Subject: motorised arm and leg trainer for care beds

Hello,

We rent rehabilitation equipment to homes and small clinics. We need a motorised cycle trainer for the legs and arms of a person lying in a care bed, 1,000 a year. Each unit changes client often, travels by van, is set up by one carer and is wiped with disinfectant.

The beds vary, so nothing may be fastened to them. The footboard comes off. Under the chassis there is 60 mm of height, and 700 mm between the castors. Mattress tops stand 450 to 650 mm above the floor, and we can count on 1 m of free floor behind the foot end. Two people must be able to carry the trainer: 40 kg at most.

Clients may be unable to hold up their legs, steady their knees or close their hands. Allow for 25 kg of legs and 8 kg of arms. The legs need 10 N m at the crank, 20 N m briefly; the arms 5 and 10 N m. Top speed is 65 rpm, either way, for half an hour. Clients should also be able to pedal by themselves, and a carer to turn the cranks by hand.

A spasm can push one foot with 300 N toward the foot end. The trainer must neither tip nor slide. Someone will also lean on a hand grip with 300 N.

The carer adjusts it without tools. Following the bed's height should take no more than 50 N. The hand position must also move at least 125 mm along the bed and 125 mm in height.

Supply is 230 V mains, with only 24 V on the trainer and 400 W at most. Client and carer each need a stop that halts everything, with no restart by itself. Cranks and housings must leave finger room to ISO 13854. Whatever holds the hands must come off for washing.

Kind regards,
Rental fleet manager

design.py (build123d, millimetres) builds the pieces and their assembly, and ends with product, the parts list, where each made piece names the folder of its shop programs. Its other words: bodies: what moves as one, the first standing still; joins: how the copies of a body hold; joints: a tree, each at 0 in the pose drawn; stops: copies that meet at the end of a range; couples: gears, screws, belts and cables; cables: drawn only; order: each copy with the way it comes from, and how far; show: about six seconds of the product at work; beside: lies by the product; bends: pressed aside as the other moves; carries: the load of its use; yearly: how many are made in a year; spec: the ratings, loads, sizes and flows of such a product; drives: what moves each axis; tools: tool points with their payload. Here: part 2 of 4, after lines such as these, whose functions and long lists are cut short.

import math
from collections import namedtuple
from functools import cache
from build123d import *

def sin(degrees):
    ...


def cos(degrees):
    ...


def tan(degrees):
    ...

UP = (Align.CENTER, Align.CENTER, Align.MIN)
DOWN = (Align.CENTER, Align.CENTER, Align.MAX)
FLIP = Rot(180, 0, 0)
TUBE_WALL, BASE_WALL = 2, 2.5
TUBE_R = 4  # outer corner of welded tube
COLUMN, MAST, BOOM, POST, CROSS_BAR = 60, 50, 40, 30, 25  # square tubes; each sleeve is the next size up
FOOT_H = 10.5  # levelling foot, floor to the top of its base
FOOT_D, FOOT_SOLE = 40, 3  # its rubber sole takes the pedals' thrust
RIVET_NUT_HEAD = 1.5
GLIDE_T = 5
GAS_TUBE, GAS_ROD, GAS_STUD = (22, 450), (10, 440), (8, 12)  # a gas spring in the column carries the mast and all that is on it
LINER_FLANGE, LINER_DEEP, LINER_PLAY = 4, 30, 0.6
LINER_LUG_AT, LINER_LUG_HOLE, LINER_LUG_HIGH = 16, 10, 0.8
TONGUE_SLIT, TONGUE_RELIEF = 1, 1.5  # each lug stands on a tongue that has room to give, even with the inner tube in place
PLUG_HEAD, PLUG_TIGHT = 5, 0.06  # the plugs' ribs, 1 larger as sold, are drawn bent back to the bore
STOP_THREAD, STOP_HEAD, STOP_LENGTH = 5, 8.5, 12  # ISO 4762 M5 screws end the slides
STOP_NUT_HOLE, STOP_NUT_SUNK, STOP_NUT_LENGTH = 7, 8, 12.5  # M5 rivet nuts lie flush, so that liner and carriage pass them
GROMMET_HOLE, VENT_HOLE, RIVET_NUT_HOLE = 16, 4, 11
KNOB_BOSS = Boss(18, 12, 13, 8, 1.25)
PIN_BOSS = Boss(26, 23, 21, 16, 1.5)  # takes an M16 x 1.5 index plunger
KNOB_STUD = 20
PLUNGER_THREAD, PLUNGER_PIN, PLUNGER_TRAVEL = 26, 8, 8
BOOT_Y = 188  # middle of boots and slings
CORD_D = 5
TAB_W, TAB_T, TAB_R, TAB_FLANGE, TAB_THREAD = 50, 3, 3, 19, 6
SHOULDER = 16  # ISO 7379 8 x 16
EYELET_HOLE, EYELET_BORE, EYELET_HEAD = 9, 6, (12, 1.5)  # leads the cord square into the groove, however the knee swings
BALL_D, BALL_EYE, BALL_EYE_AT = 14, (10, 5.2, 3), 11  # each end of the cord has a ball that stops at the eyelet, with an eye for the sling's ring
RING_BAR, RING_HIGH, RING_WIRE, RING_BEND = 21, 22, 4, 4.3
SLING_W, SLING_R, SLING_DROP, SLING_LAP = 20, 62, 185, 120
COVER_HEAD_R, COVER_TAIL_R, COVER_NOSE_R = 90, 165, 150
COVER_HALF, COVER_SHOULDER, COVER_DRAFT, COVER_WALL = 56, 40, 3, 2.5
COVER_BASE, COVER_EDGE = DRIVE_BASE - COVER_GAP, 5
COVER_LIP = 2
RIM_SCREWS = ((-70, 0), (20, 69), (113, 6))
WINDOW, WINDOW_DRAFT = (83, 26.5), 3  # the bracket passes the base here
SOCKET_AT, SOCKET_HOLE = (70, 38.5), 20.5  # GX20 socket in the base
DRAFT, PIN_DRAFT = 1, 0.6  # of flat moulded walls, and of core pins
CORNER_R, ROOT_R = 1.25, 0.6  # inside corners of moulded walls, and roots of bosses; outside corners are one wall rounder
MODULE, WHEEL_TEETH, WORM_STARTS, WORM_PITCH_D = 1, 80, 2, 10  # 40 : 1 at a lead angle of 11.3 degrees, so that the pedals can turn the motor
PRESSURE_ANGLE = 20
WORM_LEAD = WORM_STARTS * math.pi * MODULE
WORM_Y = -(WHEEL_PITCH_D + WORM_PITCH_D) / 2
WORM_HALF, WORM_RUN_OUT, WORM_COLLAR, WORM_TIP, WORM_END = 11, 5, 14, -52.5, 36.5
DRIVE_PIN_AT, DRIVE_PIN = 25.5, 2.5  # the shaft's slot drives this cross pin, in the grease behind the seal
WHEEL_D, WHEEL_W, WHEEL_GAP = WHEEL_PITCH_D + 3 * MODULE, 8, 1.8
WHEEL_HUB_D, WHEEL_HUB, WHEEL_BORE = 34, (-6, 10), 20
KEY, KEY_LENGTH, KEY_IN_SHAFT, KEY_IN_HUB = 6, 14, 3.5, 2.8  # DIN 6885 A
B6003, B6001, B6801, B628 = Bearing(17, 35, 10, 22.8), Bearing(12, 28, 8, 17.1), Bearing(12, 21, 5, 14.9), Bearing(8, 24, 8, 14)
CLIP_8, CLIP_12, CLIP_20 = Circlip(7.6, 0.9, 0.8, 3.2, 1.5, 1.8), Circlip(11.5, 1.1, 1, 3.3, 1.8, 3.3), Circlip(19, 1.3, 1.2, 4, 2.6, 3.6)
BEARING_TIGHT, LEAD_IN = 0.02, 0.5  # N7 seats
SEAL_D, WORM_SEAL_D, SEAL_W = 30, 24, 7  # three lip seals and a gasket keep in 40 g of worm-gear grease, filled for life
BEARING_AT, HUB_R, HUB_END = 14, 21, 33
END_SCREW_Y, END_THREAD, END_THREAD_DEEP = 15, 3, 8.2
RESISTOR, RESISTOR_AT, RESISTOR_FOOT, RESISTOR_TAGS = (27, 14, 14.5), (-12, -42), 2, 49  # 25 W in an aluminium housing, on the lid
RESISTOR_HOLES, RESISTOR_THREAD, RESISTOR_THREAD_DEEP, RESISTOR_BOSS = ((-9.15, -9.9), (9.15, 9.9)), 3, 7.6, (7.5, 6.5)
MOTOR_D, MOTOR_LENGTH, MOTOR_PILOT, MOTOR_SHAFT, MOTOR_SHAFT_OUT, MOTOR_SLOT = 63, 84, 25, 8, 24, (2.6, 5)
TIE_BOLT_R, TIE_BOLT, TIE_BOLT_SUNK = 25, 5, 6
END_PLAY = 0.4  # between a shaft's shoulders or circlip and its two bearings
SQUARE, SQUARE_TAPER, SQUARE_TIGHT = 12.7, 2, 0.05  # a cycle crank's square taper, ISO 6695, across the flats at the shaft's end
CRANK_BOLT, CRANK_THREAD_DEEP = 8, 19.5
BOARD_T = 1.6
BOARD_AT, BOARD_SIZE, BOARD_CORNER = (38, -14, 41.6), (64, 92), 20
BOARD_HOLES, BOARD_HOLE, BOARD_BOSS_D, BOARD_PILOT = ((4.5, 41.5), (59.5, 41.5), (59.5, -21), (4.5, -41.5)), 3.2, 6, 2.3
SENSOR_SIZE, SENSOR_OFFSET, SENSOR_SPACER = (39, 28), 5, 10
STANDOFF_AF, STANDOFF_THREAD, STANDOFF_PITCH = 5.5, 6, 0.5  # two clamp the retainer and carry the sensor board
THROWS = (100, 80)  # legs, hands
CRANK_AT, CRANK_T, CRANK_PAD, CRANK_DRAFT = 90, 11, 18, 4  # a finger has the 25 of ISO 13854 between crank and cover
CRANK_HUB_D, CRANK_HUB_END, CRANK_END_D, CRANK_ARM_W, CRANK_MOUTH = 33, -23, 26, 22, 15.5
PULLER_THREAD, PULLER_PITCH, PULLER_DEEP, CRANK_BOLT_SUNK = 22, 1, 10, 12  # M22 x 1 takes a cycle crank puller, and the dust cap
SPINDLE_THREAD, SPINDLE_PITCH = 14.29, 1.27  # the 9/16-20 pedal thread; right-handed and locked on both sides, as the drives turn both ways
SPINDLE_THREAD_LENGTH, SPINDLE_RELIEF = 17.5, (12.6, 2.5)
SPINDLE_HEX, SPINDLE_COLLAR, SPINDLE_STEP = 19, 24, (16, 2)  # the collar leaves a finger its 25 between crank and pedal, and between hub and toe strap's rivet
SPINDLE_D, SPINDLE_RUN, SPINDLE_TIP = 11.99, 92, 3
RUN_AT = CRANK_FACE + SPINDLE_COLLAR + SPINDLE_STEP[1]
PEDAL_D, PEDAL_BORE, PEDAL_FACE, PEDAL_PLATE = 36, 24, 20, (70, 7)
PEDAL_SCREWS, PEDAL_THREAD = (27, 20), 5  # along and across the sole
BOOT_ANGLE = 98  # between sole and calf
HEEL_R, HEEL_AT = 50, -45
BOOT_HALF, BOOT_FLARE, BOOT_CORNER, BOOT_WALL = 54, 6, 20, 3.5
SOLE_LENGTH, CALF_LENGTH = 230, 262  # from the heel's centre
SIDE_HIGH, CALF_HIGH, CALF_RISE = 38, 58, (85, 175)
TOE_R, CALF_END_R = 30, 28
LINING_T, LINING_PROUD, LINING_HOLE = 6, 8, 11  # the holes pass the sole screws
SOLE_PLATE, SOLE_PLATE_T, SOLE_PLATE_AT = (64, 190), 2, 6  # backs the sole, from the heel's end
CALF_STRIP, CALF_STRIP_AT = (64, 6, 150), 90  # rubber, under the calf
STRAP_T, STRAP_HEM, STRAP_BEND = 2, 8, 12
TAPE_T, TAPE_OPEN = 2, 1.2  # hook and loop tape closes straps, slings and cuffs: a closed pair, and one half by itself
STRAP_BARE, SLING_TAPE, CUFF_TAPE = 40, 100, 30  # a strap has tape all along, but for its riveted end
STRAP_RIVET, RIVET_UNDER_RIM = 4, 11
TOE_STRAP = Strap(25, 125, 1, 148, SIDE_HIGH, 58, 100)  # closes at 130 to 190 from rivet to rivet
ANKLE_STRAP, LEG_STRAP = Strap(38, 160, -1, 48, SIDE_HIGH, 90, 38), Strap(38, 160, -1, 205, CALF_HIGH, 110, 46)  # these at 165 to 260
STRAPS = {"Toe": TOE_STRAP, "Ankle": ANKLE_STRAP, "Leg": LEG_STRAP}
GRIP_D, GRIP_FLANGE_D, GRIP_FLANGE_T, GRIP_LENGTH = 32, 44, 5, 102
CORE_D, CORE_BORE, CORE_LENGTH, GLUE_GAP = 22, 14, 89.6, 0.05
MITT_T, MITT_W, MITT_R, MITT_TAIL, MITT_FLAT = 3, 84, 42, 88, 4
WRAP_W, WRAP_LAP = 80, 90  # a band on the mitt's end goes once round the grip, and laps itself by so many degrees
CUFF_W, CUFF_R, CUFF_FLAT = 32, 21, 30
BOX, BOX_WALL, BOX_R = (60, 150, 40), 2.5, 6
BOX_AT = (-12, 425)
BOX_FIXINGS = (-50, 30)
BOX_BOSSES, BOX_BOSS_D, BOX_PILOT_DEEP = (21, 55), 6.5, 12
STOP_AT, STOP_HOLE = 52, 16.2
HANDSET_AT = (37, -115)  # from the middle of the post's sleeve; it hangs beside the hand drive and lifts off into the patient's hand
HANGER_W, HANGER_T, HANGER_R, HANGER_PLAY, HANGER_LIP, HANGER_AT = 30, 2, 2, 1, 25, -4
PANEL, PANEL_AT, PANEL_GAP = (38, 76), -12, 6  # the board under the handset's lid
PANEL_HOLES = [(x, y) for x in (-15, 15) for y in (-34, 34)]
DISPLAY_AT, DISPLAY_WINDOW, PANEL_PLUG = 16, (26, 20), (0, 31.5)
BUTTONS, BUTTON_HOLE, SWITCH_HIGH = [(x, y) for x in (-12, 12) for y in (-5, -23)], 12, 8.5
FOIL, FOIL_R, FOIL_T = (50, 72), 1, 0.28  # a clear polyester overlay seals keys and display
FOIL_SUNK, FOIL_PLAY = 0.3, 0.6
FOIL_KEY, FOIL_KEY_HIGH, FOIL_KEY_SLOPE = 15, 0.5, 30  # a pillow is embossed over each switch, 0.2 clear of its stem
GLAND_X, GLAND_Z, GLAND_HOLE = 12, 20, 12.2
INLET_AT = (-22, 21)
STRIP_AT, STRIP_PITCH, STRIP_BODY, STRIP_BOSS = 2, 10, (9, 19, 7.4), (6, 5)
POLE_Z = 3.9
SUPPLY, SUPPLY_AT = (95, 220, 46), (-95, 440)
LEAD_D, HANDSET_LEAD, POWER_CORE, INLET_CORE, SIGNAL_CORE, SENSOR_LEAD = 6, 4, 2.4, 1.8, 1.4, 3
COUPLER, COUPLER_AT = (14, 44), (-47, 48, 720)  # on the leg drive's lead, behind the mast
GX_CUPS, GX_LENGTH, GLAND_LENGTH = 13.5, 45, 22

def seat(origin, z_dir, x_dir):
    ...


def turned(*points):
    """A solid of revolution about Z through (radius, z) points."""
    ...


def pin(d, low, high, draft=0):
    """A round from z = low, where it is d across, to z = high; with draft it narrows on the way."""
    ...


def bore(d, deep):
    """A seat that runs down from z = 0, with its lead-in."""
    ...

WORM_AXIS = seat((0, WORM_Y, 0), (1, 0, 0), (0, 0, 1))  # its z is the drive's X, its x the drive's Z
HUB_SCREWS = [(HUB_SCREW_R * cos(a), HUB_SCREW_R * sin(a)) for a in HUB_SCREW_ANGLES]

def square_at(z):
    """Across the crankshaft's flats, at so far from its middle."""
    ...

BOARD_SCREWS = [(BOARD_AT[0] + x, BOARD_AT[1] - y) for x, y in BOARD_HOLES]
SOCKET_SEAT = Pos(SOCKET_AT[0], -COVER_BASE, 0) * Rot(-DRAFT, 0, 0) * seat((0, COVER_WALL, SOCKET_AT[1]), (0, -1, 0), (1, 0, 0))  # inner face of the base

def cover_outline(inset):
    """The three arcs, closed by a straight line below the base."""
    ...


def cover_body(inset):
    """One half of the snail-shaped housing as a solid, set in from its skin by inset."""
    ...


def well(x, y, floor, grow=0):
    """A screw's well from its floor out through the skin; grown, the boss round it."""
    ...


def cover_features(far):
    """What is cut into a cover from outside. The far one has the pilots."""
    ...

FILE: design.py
def roots(room, tips):
    """Where the newest bosses meet the wall, above the height of their tips."""
    return room.edges(Select.LAST).filter_by(lambda e: e.geom_type != GeomType.LINE and e.bounding_box().max.Z > tips + 1)


def cover_room(far):
    """The inside of a cover, round its screw wells. The far one carries the board."""
    with BuildPart() as room:
        add(cover_body(COVER_WALL))
        add([well(x, y, HUB_END, 1.8) for x, y in HUB_SCREWS] + [well(x, y, 0, 1.8) for x, y in RIM_SCREWS], mode=Mode.SUBTRACT)
        fillet(roots(room, HUB_END), ROOT_R)
        if far:
            with Locations(*BOARD_SCREWS):
                add(pin(BOARD_BOSS_D, BOARD_AT[2], COVER_HALF, -DRAFT), mode=Mode.SUBTRACT)
            fillet(roots(room, BOARD_AT[2]), ROOT_R)
            add([cover_body(COVER_WALL) & Pos(x, y) * pin(BOARD_PILOT + 0.1, BOARD_AT[2], COVER_HALF - COVER_WALL, PIN_DRAFT) for x, y in BOARD_SCREWS])
    return room.part


def cover_window():
    with BuildPart() as window:
        with BuildSketch(Plane.XZ.offset(COVER_BASE)):
            Trapezoid(WINDOW[0] + 3, WINDOW[1], 90 - WINDOW_DRAFT, align=(Align.CENTER, Align.MIN))
        extrude(amount=1.5 * COVER_WALL, both=True)
    return window.part


def cover_lip(far):
    """The lapped seam: the far cover's lip stands in the near cover's rebate."""
    outer = COVER_WALL / 2 + (0.1 if far else -0.1)
    with BuildPart() as lip:
        with BuildSketch():
            add(cover_outline(outer))
            add(cover_outline(COVER_WALL if far else 2 * COVER_WALL), mode=Mode.SUBTRACT)
            with Locations((0, 2 * COVER_EDGE - COVER_BASE - (not far))):
                Rectangle(4 * COVER_TAIL_R, COVER_TAIL_R, align=(Align.CENTER, Align.MAX), mode=Mode.SUBTRACT)
        extrude(amount=-COVER_LIP if far else COVER_LIP + 0.3)
    return lip.part


@cache
def cover_shell(far):
    """A cover as moulded, open toward -z."""
    with BuildPart() as cover:
        add(cover_body(0))
        add(cover_room(far), mode=Mode.SUBTRACT)
        add([*cover_features(far), cover_window()], mode=Mode.SUBTRACT)
        add(cover_lip(far), mode=Mode.ADD if far else Mode.SUBTRACT)
    return cover.part


def make_far_cover():
    with BuildPart() as cover:
        add(cover_shell(True))
        add(SOCKET_SEAT * pin(SOCKET_HOLE, -1, COVER_WALL + 1), mode=Mode.SUBTRACT)
    return cover.part


def make_near_cover():
    with BuildPart() as cover:
        mirror(cover_shell(False), Plane.XY)
    return cover.part


# ================================================================ cranks, pedals, grips
CRANK_BOLT_SEAT = CRANK_PAD / 2 - CRANK_BOLT_SUNK


def crank_square(z):
    return square_at(CRANK_AT + z) - SQUARE_TIGHT


def crank_forging(throw, stock=0):
    """Hub, arm and eye, parted through the arm; stock stands on the four faces that are milled."""
    top = CRANK_PAD / 2 + stock
    with BuildPart() as crank:
        with BuildSketch():
            Circle(CRANK_HUB_D / 2)
        extrude(amount=top, taper=CRANK_DRAFT)
        add(pin(CRANK_HUB_D, 0, CRANK_HUB_END - stock, CRANK_DRAFT))
        with BuildSketch():
            with Locations((throw, 0)):
                Circle(CRANK_END_D / 2)
        extrude(amount=top, both=True, taper=CRANK_DRAFT)
        with BuildPart() as arm:
            with BuildSketch():
                Polygon((0, -CRANK_ARM_W / 2 - 2), (throw, 2 - CRANK_ARM_W / 2), (throw, CRANK_ARM_W / 2 - 2), (0, CRANK_ARM_W / 2 + 2), align=None)
            extrude(amount=CRANK_T / 2, both=True, taper=CRANK_DRAFT)
            fillet(arm.edges().filter_by(lambda e: e.length > throw / 2 and abs(e.center().Z) > 1), 3)
    return crank.part


def cycle_crank(throw):
    with BuildPart() as crank:
        add(crank_forging(throw))
        with Locations((0, 0, CRANK_PAD / 2)):
            add(bore(PULLER_THREAD, PULLER_DEEP), mode=Mode.SUBTRACT)
            Hole((PULLER_THREAD - PULLER_PITCH) / 2, CRANK_BOLT_SUNK)
        add(Pos(0, 0, CRANK_HUB_END) * pin(CRANK_MOUTH, 0, 1, 45), mode=Mode.SUBTRACT)
        with BuildSketch(Plane.XY.offset(CRANK_HUB_END)):
            Rectangle(crank_square(CRANK_HUB_END), crank_square(CRANK_HUB_END))
        extrude(amount=CRANK_BOLT_SEAT - CRANK_HUB_END, taper=SQUARE_TAPER, mode=Mode.SUBTRACT)
        with Locations((throw, 0)):
            Cylinder(SPINDLE_THREAD / 2, CRANK_PAD, mode=Mode.SUBTRACT)
    return crank.part


def make_crank():
    return cycle_crank(THROWS[0])


def make_hand_crank():
    """Short enough to pass the post's knobs with a finger's room."""
    return cycle_crank(THROWS[1])


SPINDLE_SHOULDER = SPINDLE_COLLAR + SPINDLE_STEP[1]
SPINDLE_GROOVE = SPINDLE_SHOULDER + SPINDLE_RUN + END_PLAY
SPINDLE_END = SPINDLE_GROOVE + SPINDLE_TIP


def make_spindle():
    """Carries a pedal or a grip; z = 0 bears on the crank."""
    thread, relief, run, groove = SPINDLE_THREAD / 2, SPINDLE_RELIEF[0] / 2, SPINDLE_D / 2, CLIP_12.groove / 2
    with BuildPart() as spindle:
        add(turned((0, -SPINDLE_THREAD_LENGTH), (thread - 1, -SPINDLE_THREAD_LENGTH), (thread, 1 - SPINDLE_THREAD_LENGTH), (thread, -SPINDLE_RELIEF[1]), (relief, -SPINDLE_RELIEF[1]),
                   (relief, 0), (SPINDLE_STEP[0] / 2, 0), (SPINDLE_STEP[0] / 2, SPINDLE_SHOULDER), (run, SPINDLE_SHOULDER), (run, SPINDLE_GROOVE), (groove, SPINDLE_GROOVE),
                   (groove, SPINDLE_GROOVE + CLIP_12.slot), (run, SPINDLE_GROOVE + CLIP_12.slot), (run, SPINDLE_END - 0.5), (run - 0.5, SPINDLE_END), (0, SPINDLE_END)))
        with BuildSketch():
            RegularPolygon(SPINDLE_HEX / 2, 6, major_radius=False)
        extrude(amount=SPINDLE_COLLAR)
    return spindle.part


def pedal_section():
    with BuildSketch() as section:
        Circle(PEDAL_D / 2)
        with Locations((-PEDAL_FACE, 0)):
            RectangleRounded(PEDAL_PLATE[1], PEDAL_PLATE[0], 2, align=(Align.MIN, Align.CENTER))
        fillet(section.vertices().filter_by(lambda v: abs(v.Y) < PEDAL_D / 2 and v.X < 0), 4)
        Circle(PEDAL_BORE / 2, mode=Mode.SUBTRACT)
    return section.sketch


PEDAL_HOLES = [(y, BOOT_Y - RUN_AT + z) for y in (-PEDAL_SCREWS[0], PEDAL_SCREWS[0]) for z in (-PEDAL_SCREWS[1], PEDAL_SCREWS[1])]


def make_pedal():
    with BuildPart() as pedal:
        extrude(pedal_section(), amount=SPINDLE_RUN)
        with Locations(FLIP, Pos(0, 0, SPINDLE_RUN)):
            add(bore(B6001.outside - BEARING_TIGHT, B6001.wide), mode=Mode.SUBTRACT)
        with Locations(*[seat((-PEDAL_FACE, y, z), (1, 0, 0), (0, 1, 0)) for y, z in PEDAL_HOLES]):
            Cylinder(PEDAL_THREAD / 2, PEDAL_PLATE[1], align=UP, mode=Mode.SUBTRACT)
    return pedal.part


def make_grip_core():
    with BuildPart() as core:
        Cylinder(CORE_D / 2, CORE_LENGTH, align=UP)
        with Locations(FLIP, Pos(0, 0, CORE_LENGTH)):
            add(bore(CORE_BORE, CORE_LENGTH / 2), mode=Mode.SUBTRACT)
    return core.part


GRIP_WALL = (GRIP_D - CORE_D) / 2


def grip_shape():
    with BuildPart() as grip:
        with BuildSketch(Plane.XZ) as side:
            Rectangle(GRIP_D / 2, GRIP_LENGTH, align=(Align.MIN, Align.MIN))
            with Locations((0, 0), (0, GRIP_LENGTH - GRIP_FLANGE_T)):
                Rectangle(GRIP_FLANGE_D / 2, GRIP_FLANGE_T, align=(Align.MIN, Align.MIN))
            fillet(side.vertices().filter_by(lambda v: v.X > 1), 2)
        revolve(axis=Axis.Z)
    return grip.part


def make_grip():
    """A closed rubber sleeve with a flange at each end."""
    with BuildPart() as grip:
        add(grip_shape())
        Cylinder((CORE_D + GLUE_GAP) / 2, GRIP_LENGTH - GRIP_WALL, align=UP, mode=Mode.SUBTRACT)
    return grip.part


# ================================================================ boots: the heel's centre is the origin, sole and calf rise to either side of z
def boot_leg(way):
    """On the outer floor of the sole (1) or the calf (-1): z runs away from the heel, y up into the boot, x across it."""
    along, up = Vector(way * sin(BOOT_ANGLE / 2), 0, cos(BOOT_ANGLE / 2)), Vector(-way * cos(BOOT_ANGLE / 2), 0, sin(BOOT_ANGLE / 2))
    return Plane(up * -HEEL_R, x_dir=up.cross(along), z_dir=along)


def boot_section(inset, high):
    """The trough's section as a solid, with flared sides."""
    def half(y):
        return BOOT_HALF + y * tan(BOOT_FLARE) - inset / cos(BOOT_FLARE)

    with BuildSketch() as section:
        Polygon((-half(inset), inset), (half(inset), inset), (half(high), high), (-half(high), high), align=None)
        fillet(section.vertices().group_by(Axis.Y)[0], BOOT_CORNER - inset)
    return section.sketch


@cache
def boot_body(inset):
    """Sole, heel and calf as one solid trough, set in from the shell's skin."""
    sole, calf = boot_leg(1), boot_leg(-1)
    with BuildPart() as body:
        extrude(sole * boot_section(inset, HEEL_R - 1), amount=SOLE_LENGTH + 20, dir=sole.z_dir)
        revolve(sole * boot_section(inset, HEEL_R - 1), axis=Axis.Y, revolution_arc=180 - BOOT_ANGLE)
        extrude(calf * boot_section(inset, CALF_HIGH + 20), amount=CALF_LENGTH + 20, dir=calf.z_dir)
    return body.part


@cache
def boot_side(proud):
    """All that lies under the rim as seen from the side, which is also the parting of the mould."""
    def spot(way, along, high):
        p = boot_leg(way).from_local_coords((0, high, along))
        return Vector(p.X, p.Z)

    side, calf, below = SIDE_HIGH + proud, CALF_HIGH + proud, -4 * HEEL_R
    corners = [(spot(1, SOLE_LENGTH, side), TOE_R), (Vector(0, (side - HEEL_R) / sin(BOOT_ANGLE / 2)), HEEL_R - side),
               (spot(-1, CALF_RISE[0], side), 120), (spot(-1, CALF_RISE[1], calf), 120), (spot(-1, CALF_LENGTH, calf), CALF_END_R)]
    toe, knee = spot(1, SOLE_LENGTH, below), spot(-1, CALF_LENGTH, below)
    with BuildPart() as region:
        with BuildSketch(Plane.XZ) as outline:
            Polygon(toe, *[p for p, _ in corners], knee, (knee.X, below), (toe.X, below), align=None)
            for corner, radius in corners:
                fillet(outline.vertices().sort_by_distance(corner)[0], radius)
        extrude(amount=3 * BOOT_HALF, both=True)
    return region.part


def rivet_seat(strap, side):
    """On the outside of a side wall; z points outward and y up the wall."""
    high = strap.rim - RIVET_UNDER_RIM
    return boot_leg(strap.way).location * seat((side * (BOOT_HALF + high * tan(BOOT_FLARE)), high, strap.along), (side * cos(BOOT_FLARE), -sin(BOOT_FLARE), 0), (0, 0, -side))


UNDER, OVER = -1, 1  # the sides of the boot: from one a tongue lies on the limb, from the other its strap laps it
RIVET_SEATS = [rivet_seat(strap, side) for strap in STRAPS.values() for side in (UNDER, OVER)]
SOLE_SCREWS = [boot_leg(1).location * seat((x, BOOT_WALL, z - HEEL_AT), (0, 1, 0), (1, 0, 0)) for z in (-PEDAL_SCREWS[0], PEDAL_SCREWS[0]) for x in (-PEDAL_SCREWS[1], PEDAL_SCREWS[1])]


def make_boot():
    with BuildPart() as boot:
        add(boot_body(0))
        add(boot_side(0), mode=Mode.INTERSECT)
        add(boot_body(BOOT_WALL), mode=Mode.SUBTRACT)
        with Locations(*RIVET_SEATS):
            Cylinder(STRAP_RIVET / 2 + 0.1, BOOT_WALL + 1, align=DOWN, mode=Mode.SUBTRACT)
        with Locations(*SOLE_SCREWS):
            Cylinder(PEDAL_THREAD / 2 + 0.25, BOOT_WALL + 1, align=DOWN, mode=Mode.SUBTRACT)
    return boot.part


def make_sole_plate():
    with BuildPart() as plate:
        with BuildSketch():
            with Locations((0, SOLE_PLATE_AT)):
                RectangleRounded(*SOLE_PLATE, 12, align=(Align.CENTER, Align.MIN))
            with Locations((0, -HEEL_AT)):
                with GridLocations(2 * PEDAL_SCREWS[1], 2 * PEDAL_SCREWS[0], 2, 2):
                    Circle(PEDAL_THREAD / 2 + 0.25, mode=Mode.SUBTRACT)
        extrude(amount=SOLE_PLATE_T)
    return plate.part


def make_boot_lining():
    with BuildPart() as lining:
        add(boot_body(BOOT_WALL))
        add(boot_side(LINING_PROUD), mode=Mode.INTERSECT)
        add(boot_body(BOOT_WALL + LINING_T), mode=Mode.SUBTRACT)
        with Locations(*SOLE_SCREWS):
            Cylinder(LINING_HOLE / 2, LINING_T, align=UP, mode=Mode.SUBTRACT)
    return lining.part


# ================================================================ webbing and neoprene
Band = namedtuple("Band", "wide thick moves holes", defaults=((),))  # moves: a straight length, or (radius of the middle, degrees to the left)


def band_length(moves):
    return sum(move[0] * math.radians(abs(move[1])) if isinstance(move, tuple) else move for move in moves)


def lap_radius(strap, side):
    """Of the middle of a tongue or a strap, over the limb."""
    return strap.radius + STRAP_T / 2 + (STRAP_T + TAPE_T) * (side == OVER)


def strap_slant(strap, side):
    """Slope and length of the taut run from the bend over the shell's rim to the limb."""
    across = BOOT_HALF + strap.rim * tan(BOOT_FLARE) - STRAP_BEND * cos(BOOT_FLARE)
    up = strap.rim + STRAP_BEND * sin(BOOT_FLARE) - strap.crown + strap.radius
    step = lap_radius(strap, side) - STRAP_BEND - STRAP_T / 2
    run = math.sqrt(across**2 + up**2 - step**2)
    return math.degrees(math.atan2(across, up) - math.atan2(run, step)), run


def strap_band(strap, side):
    """A tongue or its strap, drawn tight: up from the rivet, over rim and limb, and down the other side."""
    (slope, run), (other_slope, _) = strap_slant(strap, side), strap_slant(strap, -side)
    moves = (STRAP_HEM + RIVET_UNDER_RIM / cos(BOOT_FLARE), (STRAP_BEND + STRAP_T / 2, 90 + BOOT_FLARE - slope), run, (lap_radius(strap, side), slope + other_slope))
    return Band(strap.wide, STRAP_T, (*moves, strap.long - band_length(moves)), ((STRAP_HEM, STRAP_RIVET + 0.2),))


def lap_seat(strap):
    """The centre of a strap's arch."""
    return boot_leg(strap.way).location * Pos(0, strap.crown - strap.radius, strap.along)


SLING_FOLD = (RING_WIRE + STRAP_T) / 2 + 0.1
SLING_START, SLING_END = RING_WIRE / 2 + 0.1, SLING_FOLD - STRAP_T - TAPE_T  # the inner end lies under the ring's bar and shuts the eye
SLING_LEANS = [math.degrees(math.asin((SLING_R - r) / SLING_DROP)) for r in (SLING_END, SLING_FOLD)]
SLING_SIDE, SLING_TURN = SLING_DROP * cos(SLING_LEANS[0]) - SLING_START, -180 - sum(SLING_LEANS)
SLING_BAND = Band(SLING_W, STRAP_T, (SLING_SIDE, (SLING_R, SLING_TURN), SLING_DROP * cos(SLING_LEANS[1]), (SLING_FOLD, sum(SLING_LEANS) - 180), SLING_START + SLING_LAP))
SLING_LOOP_TAPE = Band(SLING_W, TAPE_OPEN, (SLING_SIDE, (SLING_R + (STRAP_T + TAPE_OPEN) / 2, SLING_TURN)))
LAYER = MITT_T + TAPE_T
WRAP_R, WRAP_STEP = (GRIP_D + TAPE_T) / 2, TAPE_T + 0.1
WRAP_BAND = Band(WRAP_W, TAPE_T, ((WRAP_R + WRAP_STEP, -WRAP_LAP), (WRAP_R, -90), WRAP_STEP, (WRAP_R, -270)))
MITT_CURL_R = WRAP_R + WRAP_STEP + LAYER / 2
MITT_BACK = MITT_CURL_R - 2 * MITT_R - MITT_T  # from the grip's axis to the middle of each layer at the wrist
CUFF_FRONT = MITT_BACK + LAYER + MITT_T + 2 * CUFF_R
MITT_BAND = Band(MITT_W, MITT_T, (MITT_TAIL, (MITT_R + MITT_T / 2, -180), MITT_FLAT, (MITT_CURL_R, -WRAP_LAP)))
CUFF_BAND = Band(CUFF_W, MITT_T, (CUFF_FLAT, (CUFF_R + MITT_T / 2, 180), CUFF_FLAT, (CUFF_R + (MITT_T + LAYER) / 2, 180), CUFF_FLAT))


def bent_band(band):
    """A strip that starts at the origin along x and curls in the XY plane."""
    with BuildPart() as strip:
        with BuildSketch():
            with BuildLine():
                here, heading = Vector(), Vector(1, 0)
                for move in band.moves:
                    piece = JernArc(here, heading, *move) if isinstance(move, tuple) else Line(here, here + heading * move)
                    here, heading = piece @ 1, piece % 1
            trace(line_width=band.thick)
        extrude(amount=band.wide / 2, both=True)
        for along, d in band.holes:
            with Locations(seat((along, 0, 0), (0, 1, 0), (1, 0, 0))):
                Cylinder(d / 2, 2 * band.thick, mode=Mode.SUBTRACT)
    return strip.part


def make_toe_tongue():
    return bent_band(strap_band(TOE_STRAP, UNDER))


def make_toe_strap():
    return bent_band(strap_band(TOE_STRAP, OVER))


def make_ankle_tongue():
    return bent_band(strap_band(ANKLE_STRAP, UNDER))


def make_ankle_strap():
    return bent_band(strap_band(ANKLE_STRAP, OVER))


def make_leg_tongue():
    return bent_band(strap_band(LEG_STRAP, UNDER))


def make_leg_strap():
    return bent_band(strap_band(LEG_STRAP, OVER))


def make_sling():
    """A loop of webbing through its ring. Its end holds anywhere down the side and round the bottom, which sets the knees' mean drop from 265 to 430 under the eyelets."""
    return bent_band(SLING_BAND)


def make_mitt():
    """Held to the grip by its wrap, it is pulled tight over fingers and hand, and closes on the cuff. It comes off for washing."""
    return bent_band(MITT_BAND)


def make_cuff():
    """Goes round the wrist, and laps itself."""
    return bent_band(CUFF_BAND)


# ================================================================ control box and handset: x across, y up, z from the back to the lid
BOX_SCREWS = [(x, y) for x in (-BOX_BOSSES[0], BOX_BOSSES[0]) for y in (-BOX_BOSSES[1], BOX_BOSSES[1])]
BOX_FIXING_SPOTS = [(BOX_AT[0], y) for y in BOX_FIXINGS]
STRIP_SCREWS = [(x, STRIP_AT) for x in (-STRIP_PITCH, STRIP_PITCH)]
LOWER_END = Pos(0, -BOX[1] / 2, BOX[2]) * Rot(DRAFT, 0, 0) * seat((0, 0, GLAND_Z - BOX[2]), (0, -1, 0), (0, 0, 1))  # outer face; the handset's gland
GLAND_SEATS = [Pos(-GLAND_X, 0) * LOWER_END, Pos(GLAND_X, 0) * LOWER_END, Pos(GLAND_X + 2, 0) * Rot(0, 0, 180) * LOWER_END]  # to leg drive, hand drive and handset
INLET_SEAT = Pos(BOX[0] / 2, INLET_AT[0], BOX[2]) * Rot(0, DRAFT, 0) * seat((-BOX_WALL, 0, INLET_AT[1] - BOX[2]), (1, 0, 0), (0, 1, 0))  # inner face


def box_body(inset):
    with BuildPart() as body:
        with BuildSketch(Plane.XY.offset(BOX[2])):
            RectangleRounded(BOX[0] - 2 * inset, BOX[1] - 2 * inset, BOX_R - inset)
        extrude(amount=inset - BOX[2], taper=DRAFT)
        fillet(body.edges().group_by(Axis.Z)[0], CORNER_R + BOX_WALL - inset)
    return body.part


def box_skin():
    """The outside, with a core under each screw boss."""
    with BuildPart() as skin:
        add(box_body(0))
        with Locations(*BOX_SCREWS):
            add(pin(BOX_BOSS_D - 1.7, 0, BOX[2] - BOX_PILOT_DEEP - 2, DRAFT), mode=Mode.SUBTRACT)
    return skin.part


@cache
def box_room():
    with BuildPart() as room:
        add(box_body(BOX_WALL))
        with Locations(*BOX_SCREWS):
            add(pin(BOX_BOSS_D, BOX[2], 0, -DRAFT), mode=Mode.SUBTRACT)
            add(pin(BOARD_PILOT + 0.1, BOX[2], BOX[2] - BOX_PILOT_DEEP, PIN_DRAFT))
        with Locations(*STRIP_SCREWS):
            add(pin(STRIP_BOSS[0], BOX_WALL + STRIP_BOSS[1], 0, -DRAFT), mode=Mode.SUBTRACT)
        fillet([root.edge() for root in room.faces().sort_by(Axis.Z)[0].inner_wires()], ROOT_R)
        with Locations(*STRIP_SCREWS):
            add(pin(BOARD_PILOT, BOX_WALL + STRIP_BOSS[1], 1.2))
        with Locations(*BOX_FIXING_SPOTS):
            add(pin(STOP_THREAD + 0.5, 0, BOX_WALL))
    return room.part


def make_control_box():
    with BuildPart() as box:
        add(box_skin())
        add(box_room(), mode=Mode.SUBTRACT)
        with Locations(*GLAND_SEATS):
            Cylinder(GLAND_HOLE / 2, 2 * BOX_WALL + 1, mode=Mode.SUBTRACT)
        with Locations(INLET_SEAT):
            Cylinder(SOCKET_HOLE / 2, 2 * BOX_WALL + 1, mode=Mode.SUBTRACT)
    return box.part

def make_control_lid():
    with BuildPart() as lid:
        with BuildSketch():
            RectangleRounded(BOX[0], BOX[1], BOX_R)
            with Locations((0, STOP_AT)):
                Circle(STOP_HOLE / 2, mode=Mode.SUBTRACT)
            with Locations(*BOX_SCREWS):
                Circle(BOARD_HOLE / 2, mode=Mode.SUBTRACT)
        extrude(amount=BOX_WALL)
    return lid.part


def make_handset_case():
    with BuildPart() as case:
        add(box_skin())
        add(box_room(), mode=Mode.SUBTRACT)
        with Locations(LOWER_END):
            Cylinder(GLAND_HOLE / 2, 2 * BOX_WALL + 1, mode=Mode.SUBTRACT)
    return case.part


HANGER_FOOT, HANGER_TOP, HANGER_GAP = BOX_FIXINGS[0] - 10, BOOM / 2 - HANDSET_AT[1], BOOM + HANGER_PLAY


def make_hanger():
    """A strip on the handset's back that hooks over the boom or a bed rail."""
    with BuildPart() as hanger:
        with BuildSketch(Plane.YZ.offset(HANGER_AT)):
            with Locations((HANGER_TOP + HANGER_T, 0)):
                RectangleRounded(2 * HANGER_TOP, HANGER_GAP + 2 * HANGER_T, HANGER_R + HANGER_T, align=(Align.MAX, Align.MAX))
            with Locations((HANGER_TOP, -HANGER_T)):
                RectangleRounded(2 * HANGER_TOP, HANGER_GAP, HANGER_R, align=(Align.MAX, Align.MAX), mode=Mode.SUBTRACT)
            with Locations((HANGER_TOP - HANGER_LIP, -BOOM), (HANGER_FOOT, 0)):
                Rectangle(2 * HANGER_TOP, BOOM, align=(Align.MAX, Align.CENTER), mode=Mode.SUBTRACT)
        extrude(amount=HANGER_W / 2, both=True)
        with Locations(*BOX_FIXING_SPOTS):
            Hole(STOP_THREAD / 2 + 0.25, HANGER_T)
    return hanger.part


def lid_slab():
    with BuildPart() as slab:
        with BuildSketch():
            RectangleRounded(BOX[0], BOX[1], BOX_R)
        extrude(amount=BOX_WALL, taper=2)
    return slab.part


def handset_lid_slab():
    """With the key foil's bed in its face."""
    with BuildPart() as slab:
        add(lid_slab())
        with BuildSketch(Plane.XY.offset(BOX_WALL)):
            with Locations((0, PANEL_AT)):
                RectangleRounded(FOIL[0] + FOIL_PLAY, FOIL[1] + FOIL_PLAY, FOIL_R + FOIL_PLAY / 2)
        extrude(amount=-FOIL_SUNK, mode=Mode.SUBTRACT)
    return slab.part


def make_handset_lid():
    with BuildPart() as lid:
        add(handset_lid_slab())
        with BuildSketch():  # two tongues locate it in the case
            with GridLocations(0, BOX[1] - 2 * BOX_WALL - 2.1, 1, 2):
                Rectangle(BOX[0] - 2 * BOX_R - 4, 1.6)
        extrude(amount=-2, taper=2)
        with Locations((0, STOP_AT)):
            Hole(STOP_HOLE / 2)
        with Locations(*BOX_SCREWS):
            Hole(BOARD_HOLE / 2)
        with Locations((0, PANEL_AT)):
            with Locations(*BUTTONS):
                Hole(BUTTON_HOLE / 2)
            with Locations((0, DISPLAY_AT)):
                Box(*DISPLAY_WINDOW, 3 * BOX_WALL, mode=Mode.SUBTRACT)
            with Locations(*PANEL_HOLES):
                add(pin(BOARD_BOSS_D, -PANEL_GAP, 0, -DRAFT))
                add(pin(BOARD_PILOT, -PANEL_GAP, 1, PIN_DRAFT), mode=Mode.SUBTRACT)
    return lid.part


def key_pillows(skin):
    """The four embossed keys on z = 0: their underside, or their top with the foil's thickness as skin."""
    return [Pos(x, y, skin) * pin(FOIL_KEY + 2 * skin * tan(FOIL_KEY_SLOPE / 2), 0, FOIL_KEY_HIGH, 90 - FOIL_KEY_SLOPE) for x, y in BUTTONS]


def make_key_foil():
    """One unbroken sheet, stuck down all round each opening of the lid; it is also the display's window."""
    with BuildPart() as foil:
        with BuildSketch():
            RectangleRounded(*FOIL, FOIL_R)
        extrude(amount=FOIL_T)
        add(key_pillows(FOIL_T))
        add(key_pillows(0), mode=Mode.SUBTRACT)
    return foil.part


def make_panel_board():
    with BuildPart() as board:
        with BuildSketch():
            Rectangle(*PANEL)
            with Locations(*PANEL_HOLES):
                Circle(BOARD_HOLE / 2, mode=Mode.SUBTRACT)
        extrude(amount=BOARD_T)
    return board.part


# ================================================================ bought parts, drawn simply to their sizes
def hexagon(across_flats, low, high):
    with BuildPart() as prism:
        with BuildSketch(Plane.XY.offset(low)):
            RegularPolygon(across_flats / 2, 6, major_radius=False)
        extrude(amount=high - low)
    return prism.part


def sleeve(bore, outside, low, high):
    return turned((bore / 2, low), (outside / 2, low), (outside / 2, high), (bore / 2, high))


def shank(d, length):
    return turned((0, 0), (d / 2, 0), (d / 2, 0.5 - length), (d / 2 - 0.5, -length), (0, -length))


def domed_head(d, high):
    with BuildPart() as head:
        Cylinder(d / 2, high, align=UP)
        fillet(head.edges().sort_by(Axis.Z)[-1], 0.8 * high)
    return head.part


@cache
def cap_screw(d, length):
    """ISO 4762."""
    head, key = {3: (5.5, 2.5), 4: (7, 3), 5: (8.5, 4), 6: (10, 5), 10: (16, 8)}[d]
    with BuildPart() as screw:
        Cylinder(head / 2, d, align=UP)
        chamfer(screw.edges().sort_by(Axis.Z)[-1], d / 10)
        add(shank(d, length))
        add(hexagon(key, d / 2, d), mode=Mode.SUBTRACT)
    return screw.part


@cache
def button_screw(d, length):
    """ISO 7380."""
    with BuildPart() as screw:
        add(domed_head(1.9 * d, 0.55 * d))
        add(shank(d, length))
        add(hexagon(d / 2 + 0.5, 0.2 * d, d), mode=Mode.SUBTRACT)
    return screw.part


@cache
def tapping_screw(d, length):
    with BuildPart() as screw:
        add(domed_head(1.9 * d, 0.8 * d))
        add(turned((0, 0), (d / 2, 0), (d / 2, 0.8 * d - length), (0.1 * d, -length), (0, -length)))
        with Locations((0, 0, 0.8 * d)):
            for turn in (0, 90):
                Box(d, 0.2 * d, 0.8 * d, rotation=(0, 0, turn), mode=Mode.SUBTRACT)
    return screw.part


def nut(d, across_flats, high):
    with BuildPart() as piece:
        add(hexagon(across_flats, 0, high))
        Hole(d / 2)
    return piece.part


def make_lock_nut():
    """ISO 7040 M6."""
    return nut(6, 10, 5.2) + sleeve(6, 9.4, 5.2, 7)


def make_crank_bolt():
    """DIN 6921 M8 x 16."""
    with BuildPart() as bolt:
        add(turned((0, 0), (9, 0), (9, 1.2), (6, 2.6), (0, 2.6)))
        add(hexagon(13, 0, 8.1))
        add(shank(CRANK_BOLT, 16))
    return bolt.part


def make_shoulder_screw():
    with BuildPart() as screw:
        add(turned((0, -11), (3, -11), (3, 0), (4, 0), (4, SHOULDER), (6.5, SHOULDER), (6.5, SHOULDER + 5.5), (0, SHOULDER + 5.5)))
        add(hexagon(4, SHOULDER + 2.2, SHOULDER + 6), mode=Mode.SUBTRACT)
    return screw.part


WASHER_T = 0.8
RIVET_GRIP = BOOT_WALL + STRAP_T + WASHER_T


def make_rivet():
    with BuildPart() as rivet:
        Cylinder(STRAP_RIVET / 2, RIVET_GRIP, align=DOWN)
        with Locations(Location(), Location((0, 0, -RIVET_GRIP), (180, 0, 0))):
            add(domed_head(7, 2.4))
    return rivet.part


def inner_ring(bearing):
    return sleeve(bearing.bore, bearing.ring, 0, bearing.wide)


def outer_ring(bearing):
    with BuildPart() as ring:
        add(sleeve(bearing.ring + 0.4, bearing.outside, 0, bearing.wide))
        chamfer(ring.edges().filter_by(GeomType.CIRCLE).group_by(SortBy.RADIUS)[-1], 0.3)
    return ring.part


def circlip(clip):
    r = clip.groove / 2
    with BuildPart() as ring:
        with BuildSketch():
            with Locations((0, 0.2 * clip.band)):
                Circle(r + 0.8 * clip.band)
            with Locations((0, -0.6 * r)):
                Rectangle(clip.gap + 2 * clip.lug, r + clip.lug, align=(Align.CENTER, Align.MAX))
            Circle(r + clip.lug, mode=Mode.INTERSECT)
            Circle(r, mode=Mode.SUBTRACT)
            Rectangle(clip.gap, 3 * r, align=(Align.CENTER, Align.MAX), mode=Mode.SUBTRACT)
        extrude(amount=clip.thick)
    return ring.part


def lip_seal(shaft, outside):
    """Its air side is z = 0."""
    r, rim = shaft / 2, outside / 2
    return turned((rim - 0.5, 0), (rim, 0.7), (rim, 6.3), (rim - 0.5, SEAL_W), (rim - 1.4, SEAL_W), (rim - 1.4, 2), (r + 2.1, 2), (r + 2.5, 6.2), (r + 1.6, 6.6), (r, 5), (r + 1.5, 2), (r + 1.5, 0))


def make_worm_wheel():
    """Its throat wraps the worm, so that the teeth bear along lines. Each gap is drawn as a widened length of the worm's thread"""
    throat, root, wrap = WORM_PITCH_D / 2 - MODULE, WORM_PITCH_D / 2 + 1.25 * MODULE, 120
    with BuildSketch(Plane.XZ) as section:
        side = [(r, WHEEL_GAP / 2 - (r - WORM_PITCH_D / 2) * tan(PRESSURE_ANGLE)) for r in (throat - 0.3, root)]
        Polygon(*[(r, -z) for r, z in side], *side[::-1], align=None)
    thread = sweep(section.sketch, Edge.make_helix(WORM_LEAD, WORM_LEAD * wrap / 360, WORM_PITCH_D / 2), is_frenet=True)
    gap = WORM_AXIS * Rot(0, 0, 270 - wrap / 2) * Pos(0, 0, -WORM_LEAD * wrap / 720) * thread
    with BuildPart() as wheel:
        with BuildSketch(Plane.XZ):
            Rectangle(WHEEL_D / 2, WHEEL_W, align=(Align.MIN, Align.CENTER))
            with Locations((-WORM_Y, 0)):
                Circle(throat, mode=Mode.SUBTRACT)
        revolve(axis=Axis.Z)
        with PolarLocations(0, WHEEL_TEETH):
            add(gap, mode=Mode.SUBTRACT)
        add(pin(WHEEL_HUB_D, *WHEEL_HUB))
        add(Pos(0, 0, WHEEL_HUB[0]) * FLIP * bore(WHEEL_BORE, WHEEL_HUB[1] - WHEEL_HUB[0]), mode=Mode.SUBTRACT)
        Box(WHEEL_BORE / 2 + KEY_IN_HUB, KEY, 3 * WHEEL_HUB[1], align=(Align.MIN, Align.CENTER, Align.CENTER), mode=Mode.SUBTRACT)
    return wheel.part


def make_drive_pin():
    """ISO 2338."""
    with BuildPart() as dowel:
        Cylinder(DRIVE_PIN / 2, WORM_COLLAR, align=UP)
        chamfer(dowel.edges().filter_by(GeomType.CIRCLE), DRIVE_PIN / 10)
    return dowel.part


def make_key():
    with BuildPart() as key:
        with BuildSketch():
            SlotOverall(KEY_LENGTH, KEY)
        extrude(amount=KEY)
    return key.part


def make_motor():
    """Can, magnets and end shields; z = 0 is the mounting face."""
    r, end = MOTOR_D / 2, MOTOR_LENGTH
    with BuildPart() as motor:
        add(turned((0, -2), (MOTOR_PILOT / 2 - 0.52, -2), (MOTOR_PILOT / 2 - 0.02, -1.5), (MOTOR_PILOT / 2 - 0.02, 0), (r - 1, 0), (r, 1), (r, end - 3), (r - 3, end), (0, end)))
        add(pin(MOTOR_SHAFT + 0.06, -2, end - 4), mode=Mode.SUBTRACT)
        add(pin(42, 10, end - 12), mode=Mode.SUBTRACT)
        with Locations((TIE_BOLT_R, 0, end), (-TIE_BOLT_R, 0, end)):
            CounterBoreHole(TIE_BOLT / 2 + 0.25, 4.75, TIE_BOLT_SUNK)
    return motor.part


def make_rotor():
    r = MOTOR_SHAFT / 2 - 0.01
    with BuildPart() as rotor:
        add(turned((0, -MOTOR_SHAFT_OUT), (r - 0.5, -MOTOR_SHAFT_OUT), (r, 0.5 - MOTOR_SHAFT_OUT), (r, 10.2), (20.5, 10.2), (20.5, 58), (11, 58), (11, MOTOR_LENGTH - 12.2),
                   (r, MOTOR_LENGTH - 12.2), (r, MOTOR_LENGTH - 5), (0, MOTOR_LENGTH - 5)))
        with Locations((0, 0, -MOTOR_SHAFT_OUT)):
            Box(MOTOR_SHAFT, *MOTOR_SLOT, align=UP, mode=Mode.SUBTRACT)
    return rotor.part


def make_brake_resistor():
    """Finned housing with two feet, and a solder tag at each end."""
    length, wide, high = RESISTOR
    with BuildPart() as resistor:
        Box(length, wide, high, align=UP)
        fillet(resistor.edges().filter_by(Axis.X).group_by(Axis.Z)[-1], 4)
        with BuildSketch():
            for x, y in RESISTOR_HOLES:
                with Locations((x, y)):
                    Rectangle(length - 2 * abs(x), 2 * (wide - abs(y)))
                    Circle(RESISTOR_THREAD / 2 + 0.1, mode=Mode.SUBTRACT)
        extrude(amount=RESISTOR_FOOT)
        with Locations((0, 0, high / 2)):
            Cylinder(1, RESISTOR_TAGS, rotation=(0, 90, 0))
    return resistor.part


def make_standoff():
    with BuildPart() as standoff:
        Cylinder(0.59 * STANDOFF_AF, SENSOR_SPACER, align=UP)
        chamfer(standoff.edges().filter_by(GeomType.CIRCLE), 0.08 * STANDOFF_AF)
        with BuildSketch():
            RegularPolygon(STANDOFF_AF / 2, 6, major_radius=False, rotation=30)
        extrude(amount=SENSOR_SPACER, mode=Mode.INTERSECT)
        with Locations((0, 0, SENSOR_SPACER)):
            Cylinder(END_THREAD / 2, STANDOFF_THREAD, align=DOWN, mode=Mode.SUBTRACT)
        Cylinder(END_THREAD / 2 - 0.65 * STANDOFF_PITCH, 1.5 * STANDOFF_PITCH, align=DOWN)  # undercut
        with Locations((0, 0, -1.5 * STANDOFF_PITCH)):
            Cylinder(END_THREAD / 2, STANDOFF_THREAD - 1.5 * STANDOFF_PITCH, align=DOWN)  # stud
        chamfer(standoff.edges().group_by(Axis.Z)[0], 0.6 * STANDOFF_PITCH)
    return standoff.part


def square_slice(wide, high, radius, low, top):
    with BuildPart() as piece:
        with BuildSketch(Plane.XY.offset(low)):
            RectangleRounded(wide, high, radius)
        extrude(amount=top - low)
    return piece.part


def tube_plug(wide, high, deep, thick=PLUG_HEAD, wall=TUBE_WALL):
    """Ribbed plug for a tube that runs down from z = 0."""
    with BuildPart() as plug:
        add(square_slice(wide, high, TUBE_R, 0, thick))
        fillet(plug.faces().sort_by(Axis.Z)[-1].edges(), 0.4 * thick)
        add(square_slice(wide - 2 * wall - 2.4, high - 2 * wall - 2.4, 0.8, -deep, 0))
        for k in (1, 2, 3, 4):
            add(square_slice(wide - 2 * wall + PLUG_TIGHT, high - 2 * wall + PLUG_TIGHT, TUBE_R - wall, -deep * k / 4.6, 0.9 - deep * k / 4.6))
        add(square_slice(wide - 2 * wall - 5.6, high - 2 * wall - 5.6, 0.5, -deep, 0), mode=Mode.SUBTRACT)
    return plug.part


TONGUE_TIP = LINER_LUG_AT + LINER_LUG_HOLE / 2


def snap_spigot(tube):
    """Goes into a square tube that runs down from z = 0; two ramped lugs, each on a tongue, snap into holes in the wall."""
    half = tube / 2 - TUBE_WALL
    with BuildPart() as spigot:
        with Locations((0, 0, -LINER_LUG_AT)):
            Cylinder(LINER_LUG_HOLE / 2 - 0.1, 2 * (half + LINER_LUG_HIGH), rotation=(0, 90, 0))
        with BuildSketch(Plane.XZ.offset(-tube / 2)):
            ramp = [(half, -TONGUE_TIP), (half + LINER_LUG_HIGH, 2 - LINER_LUG_AT), (half + LINER_LUG_HIGH, 0)]
            Polygon(*ramp, *[(-x, z) for x, z in ramp[::-1]], align=None)
        extrude(amount=tube, mode=Mode.INTERSECT)
        add(square_slice(2 * half, 2 * half, TUBE_R - TUBE_WALL, -LINER_DEEP, 0))
        chamfer(spigot.faces().sort_by(Axis.Z)[0].edges(), 0.8)
        with BuildSketch(Plane.YZ):
            Rectangle(LINER_LUG_HOLE + 2 * TONGUE_SLIT, LINER_DEEP, align=(Align.CENTER, Align.MAX))
            Rectangle(LINER_LUG_HOLE, TONGUE_TIP, align=(Align.CENTER, Align.MAX), mode=Mode.SUBTRACT)
        extrude(amount=tube, both=True, mode=Mode.SUBTRACT)
    return spigot.part


def liner(outer, inner):
    """Reducing sleeve for square tube; its tongues thin toward their tips."""
    half = (inner + LINER_PLAY) / 2
    with BuildPart() as piece:
        add(square_slice(outer + 1, outer + 1, TUBE_R, 0, LINER_FLANGE))
        chamfer(piece.faces().sort_by(Axis.Z)[-1].edges(), 1)
        add(snap_spigot(outer))
        add(square_slice(2 * half, 2 * half, TUBE_R, -LINER_DEEP, LINER_FLANGE), mode=Mode.SUBTRACT)
        with BuildSketch(Plane.XZ):
            Polygon((-half - TONGUE_RELIEF, -TONGUE_TIP), (half + TONGUE_RELIEF, -TONGUE_TIP), (half, 0), (-half, 0), align=None)
        extrude(amount=LINER_LUG_HOLE / 2, both=True, mode=Mode.SUBTRACT)
    return piece.part


def make_column_glide():
    """Guides the inner column's foot round the gas spring, and meets the stop screw when the column is fully out."""
    head, hollow = COLUMN - 2 * TUBE_WALL - LINER_PLAY, MAST - 2 * TUBE_WALL - 5
    with BuildPart() as glide:
        add(square_slice(head, head, TUBE_R, 0, GLIDE_T))
        fillet(glide.faces().sort_by(Axis.Z)[-1].edges(), 1.5)
        add(snap_spigot(MAST))
        add(square_slice(hollow, hollow, 1, -LINER_DEEP, 0), mode=Mode.SUBTRACT)
        Hole(GAS_TUBE[0] / 2 + 1)
    return glide.part


def make_gas_tube():
    """Hangs down from its shoulder at z = 0."""
    with BuildPart() as tube:
        Cylinder(GAS_TUBE[0] / 2, GAS_TUBE[1], align=DOWN)
        fillet(tube.edges().filter_by(GeomType.CIRCLE), 2)
        add(FLIP * shank(*GAS_STUD))
        add(pin(GAS_ROD[0] + 0.06, -GAS_TUBE[1], -8), mode=Mode.SUBTRACT)
    return tube.part


def make_gas_rod():
    with BuildPart() as rod:
        Cylinder(GAS_ROD[0] / 2, GAS_ROD[1], align=UP)
        add(shank(*GAS_STUD))
    return rod.part


def make_rivet_nut():
    return turned((4.5, RIVET_NUT_HEAD), (8, RIVET_NUT_HEAD), (8, 0), (5.45, 0), (5.45, -16.1), (5.05, -16.5), (4, -16.5), (4, -8.5), (4.5, -8.5))


def make_stop_nut():
    return turned((2.8, 0), (3.98, 0), (3.45, -0.53), (3.45, 0.4 - STOP_NUT_LENGTH), (3.05, -STOP_NUT_LENGTH), (2.5, -STOP_NUT_LENGTH), (2.5, -7), (2.8, -7))


def make_levelling_foot():
    with BuildPart() as foot:
        add(turned((0, FOOT_SOLE - FOOT_H), (FOOT_D / 2, FOOT_SOLE - FOOT_H), (FOOT_D / 2, -6.5), (FOOT_D / 2 - 2, -5.5), (8, -4), (0, -4)))
        add(hexagon(14, -5, 0))
        add(pin(8, 0, 20))
    return foot.part


def make_star_knob():
    with BuildPart() as knob:
        with BuildSketch(Plane.XY.offset(13)) as star:
            Circle(20)
            with PolarLocations(22.4, 7):
                Circle(6, mode=Mode.SUBTRACT)
            fillet(star.vertices(), 2.4)
        extrude(amount=13)
        with Locations((0, 0, -10)):
            Sphere(36, mode=Mode.INTERSECT)
        Cylinder(7, 13, align=UP)
        Cylinder(4.5, 15, align=UP, mode=Mode.SUBTRACT)
    return knob.part


def make_knob_stud():
    with BuildPart() as stud:
        Cylinder(4.5, 15, align=UP)
        add(shank(KNOB_BOSS.thread, KNOB_STUD))
    return stud.part


def make_plunger_body():
    with BuildPart() as body:
        add(shank(PIN_BOSS.thread, PLUNGER_THREAD))
        add(hexagon(19, 0, 8))
        Hole(PLUNGER_PIN / 2 + 0.03)
    return body.part


def make_plunger():
    with BuildPart() as plunger:
        with BuildSketch(Plane.XZ):
            with BuildLine():
                neck = Spline((9.6, 8.3), (14.6, 24.3), tangents=((-0.1, 1), (1, 0.9)))
                rim = ThreePointArc(neck @ 1, (15.5, 27.2), (14.4, 30.3))
                crown = Spline(rim @ 1, (0, 37.3), tangents=((-0.6, 0.5), (-1, 0)))
                Polyline(crown @ 1, (0, 8.3), neck @ 0)
            make_face()
        revolve(axis=Axis.Z)
        add(Pos(0, 0, 9) * shank(PLUNGER_PIN, PLUNGER_THREAD + PLUNGER_TRAVEL + 9))
    return plunger.part


def make_sling_ring():
    """A triangle of wire in the XY plane; the middle of its straight bar is the origin. Its screw gate is drawn shut, and in one with the frame"""
    corners = [Vector(RING_BAR / 2, RING_BEND), Vector(0, RING_HIGH - RING_BEND), Vector(-RING_BAR / 2, RING_BEND)]
    lean = math.degrees(math.atan2(RING_BAR / 2, RING_HIGH - 2 * RING_BEND))
    with BuildPart() as ring:
        with BuildLine() as path:
            bends = [CenterArc(corners[0], RING_BEND, -90, 90 + lean), CenterArc(corners[1], RING_BEND, lean, 180 - 2 * lean), CenterArc(corners[2], RING_BEND, 180 - lean, 90 + lean)]
            for k in range(3):
                Line(bends[k - 1] @ 1, bends[k] @ 0)
        with BuildSketch(Plane(bends[0] @ 0, z_dir=(1, 0, 0))):
            Circle(RING_WIRE / 2)
        sweep(path=path.wire())
    return ring.part


def make_grommet():
    r = GROMMET_HOLE / 2
    return turned((r - 2, 2), (r + 1.7, 2), (r + 2.5, 1.2), (r + 2.5, 0), (r, 0), (r, -TUBE_WALL), (r + 1.3, -TUBE_WALL), (r + 1.3, -2.6), (r - 0.2, -4), (r - 2, -4))


def make_cord_eyelet():
    """Its head bears on z = 0, and its split lip snaps over the far side of the sheet."""
    r, hole, (head, thick) = EYELET_BORE / 2, EYELET_HOLE / 2 - 0.05, EYELET_HEAD
    with BuildPart() as eyelet:
        add(turned((r, thick), (head / 2, thick), (head / 2, 0), (hole, 0), (hole, -TAB_T), (hole + 0.45, -TAB_T), (hole - 0.4, -TAB_T - 2), (r, -TAB_T - 2)))
        fillet(eyelet.faces().sort_by(Axis.Z)[-1].inner_wires().edges(), 1.4)
        with PolarLocations(0, 2, 45, 180):
            Box(head, 1, TAB_T + 2, align=DOWN, mode=Mode.SUBTRACT)
    return eyelet.part


def make_stop_ball():
    """The cord is crimped in it, down to its middle."""
    wide, hole, thick = BALL_EYE
    with BuildPart() as ball:
        Sphere(BALL_D / 2)
        with BuildSketch(Plane.YZ):
            SlotCenterPoint((0, -BALL_EYE_AT / 2), (0, -BALL_EYE_AT), wide)
            with Locations((0, -BALL_EYE_AT)):
                Circle(hole / 2, mode=Mode.SUBTRACT)
        extrude(amount=thick / 2, both=True)
        Cylinder(CORD_D / 2 + 0.1, BALL_D, align=UP, mode=Mode.SUBTRACT)
    return ball.part


def tape(long, wide):
    """Hook and loop tape, closed; one half is sewn to each of the two layers."""
    with BuildPart() as pair:
        Box(long, TAPE_T, wide)
    return pair.part


def strap_tape(strap):
    """Hooks all along the tongue's back and loops all along the strap's inside, so that the whole lap holds, however far the strap is drawn."""
    with BuildPart() as pair:
        for side in (UNDER, OVER):
            *to_limb, (radius, turn), end = strap_band(strap, side).moves
            run, radius = band_length(to_limb) - STRAP_BARE, radius - side * (STRAP_T + TAPE_OPEN) / 2
            start = Rot(0, 90 - 90 * side, 0) * Rot(0, 0, 180 - strap_slant(strap, side)[0]) * Pos(-run, -radius)
            add(start * bent_band(Band(strap.wide, TAPE_OPEN, (run, (radius, turn), end))))
    return pair.part


def make_sling_tape():
    """Loops down one side of the sling and round its bottom; the hooks on the sling's end are closed on them."""
    with BuildPart() as pair:
        add(Pos(0, (STRAP_T + TAPE_OPEN) / 2) * bent_band(SLING_LOOP_TAPE))
        add(Pos(SLING_LAP / 2, (STRAP_T + TAPE_T) / 2) * tape(SLING_TAPE, SLING_W))
    return pair.part


def make_mitt_wrap():
    return bent_band(WRAP_BAND)


def make_calf_strip():
    wide, thick, long = CALF_STRIP
    with BuildPart() as strip:
        Box(wide, thick, long, align=(Align.CENTER, Align.MAX, Align.MIN))
    return strip.part


def make_lead_coupler():
    """Plug and socket, screwed together; the two halves are drawn as one"""
    r, long, lead = COUPLER[0] / 2, COUPLER[1], LEAD_D / 2 + 0.1
    half = [(lead, 0), (r - 2.5, 0), (r - 1, 8), (r - 1, 16), (r, 16)]
    return turned(*half, *[(x, long - z) for x, z in half[::-1]])


def make_grip_bush():
    return turned((6.02, 1), (10, 1), (10, 0), (7, 0), (7, -10.2), (6.5, -11), (6.02, -11))


def make_crank_cap():
    r = PULLER_THREAD / 2
    with BuildPart() as cap:
        add(turned((0, 1.4), (r - 1, 1.4), (r + 2, 0.6), (r + 2, 0), (r, 0), (r, -6.5), (r - 0.5, -7), (r - 2, -7), (r - 2, -2.5), (0, -2.5)))
        add(hexagon(5, -1.6, 2), mode=Mode.SUBTRACT)
    return cap.part


def gx_spots(count):
    return [(5.5 * cos(angle), 5.5 * sin(angle)) for angle in range(90 + 180 // count, 450, 360 // count)]


def gx_socket(count):
    """GX20: z = 0 is the back of the panel, the plug comes from +z."""
    with BuildPart() as socket:
        add(turned((0, -8.5), (10, -8.5), (10, -2.5), (12, -2.5), (12, 0), (10, 0), (10, 13), (8.5, 13), (8.5, 1), (0, 1)))
        with Locations((0, 8.5, 1)):
            Box(2.2, 1.2, 12, align=UP, mode=Mode.SUBTRACT)  # keyway
        with Locations(*gx_spots(count)):
            add(pin(2, -GX_CUPS, 11))
    return socket.part


def make_gx_plug():
    """Its front end is z = 0. A rubber sleeve packs the 6 mm lead in its clamp; clamp and sleeve are drawn as one neck"""
    with BuildPart() as plug:
        add(turned((7, 0), (8.35, 0), (8.35, 12), (10, 12), (10, 3.5), (11.75, 3.5), (11.75, 16), (10.5, 16), (10.5, 34), (7, 37), (7, GX_LENGTH),
                   (3.2, GX_LENGTH), (3.2, 38), (0, 38), (0, 12), (7, 12)))
        with Locations((0, 8.35, 0)):
            Box(2, 1.1, 10, align=UP)  # key
    return plug.part


def make_gland():
    with BuildPart() as gland:
        add(turned((0, -8), (6, -8), (6, 5.5), (8.4, 5.5), (8.4, 16), (6, GLAND_LENGTH), (0, GLAND_LENGTH)))
        add(hexagon(15, 0, 3.5))
        Hole(LEAD_D / 2 + 0.1)
    return gland.part


def make_panel_key():
    """Tactile switch 6 x 6 with four feet."""
    with BuildPart() as key:
        Box(6, 6, 3.5, align=UP)
        Cylinder(1.75, SWITCH_HIGH, align=UP)
        with GridLocations(0, 4.5, 1, 2):
            Box(9, 0.7, 0.3, align=UP)
    return key.part


def make_stop_body():
    return turned((0, -9.5), (8, -9.5), (8, 0), (10, 0), (10, 4), (9, 5), (6.7, 5), (6.7, 0), (0, 0))


def make_stop_head():
    with BuildPart() as head:
        add(Pos(0, 0, 13) * domed_head(30, 14))
        add(pin(13.1, 4.2, 14))
    return head.part


def make_stop_contacts():
    with BuildPart() as contacts:
        add(square_slice(20, 20, 2, -15.5, -9.5))
        add(square_slice(17.3, 17.8, 0.5, -28, -15.5))
        with Locations((0, 0, -28)):
            with GridLocations(8.8, 13.3, 2, 2):
                Box(2.8, 0.5, 6, align=DOWN)
    return contacts.part


def make_terminal_strip():
    with BuildPart() as strip:
        Box(37, 5.6, 2.5, align=UP)
        with GridLocations(STRIP_PITCH, 0, 4, 1):
            Box(*STRIP_BODY, align=UP)
            with Locations((0, -4.8), (0, 4.8)):
                Cylinder(3.45, 15.5, align=UP)
            with Locations((0, 0, POLE_Z)):
                Cylinder(1.75, STRIP_BODY[1], rotation=(90, 0, 0), mode=Mode.SUBTRACT)
        with GridLocations(STRIP_PITCH, 0, 3, 1):
            Hole(BOARD_HOLE / 2)
    return strip.part


def make_power_supply():
    with BuildPart() as supply:
        Box(*SUPPLY, align=UP)
        fillet(supply.edges(), 6)
    return supply.part


def make_mains_plug():
    """CEE 7/17, lying on its side; the cord leaves along -x."""
    with BuildPart() as plug:
        with Locations(seat((0, 0, 18.5), (1, 0, 0), (0, 1, 0))):
            add(turned((0, 0), (5, 0), (7, 14), (15, 26), (18.5, 28), (18.5, 46), (0, 46)))
            with Locations((-9.5, 0, 46), (9.5, 0, 46)):
                Cylinder(2.4, 19, align=UP)
    return plug.part


# ================================================================ where the pieces stand; of two copies the first is the leg drive's or the near one
NEAR_FAR = (-1, 1)
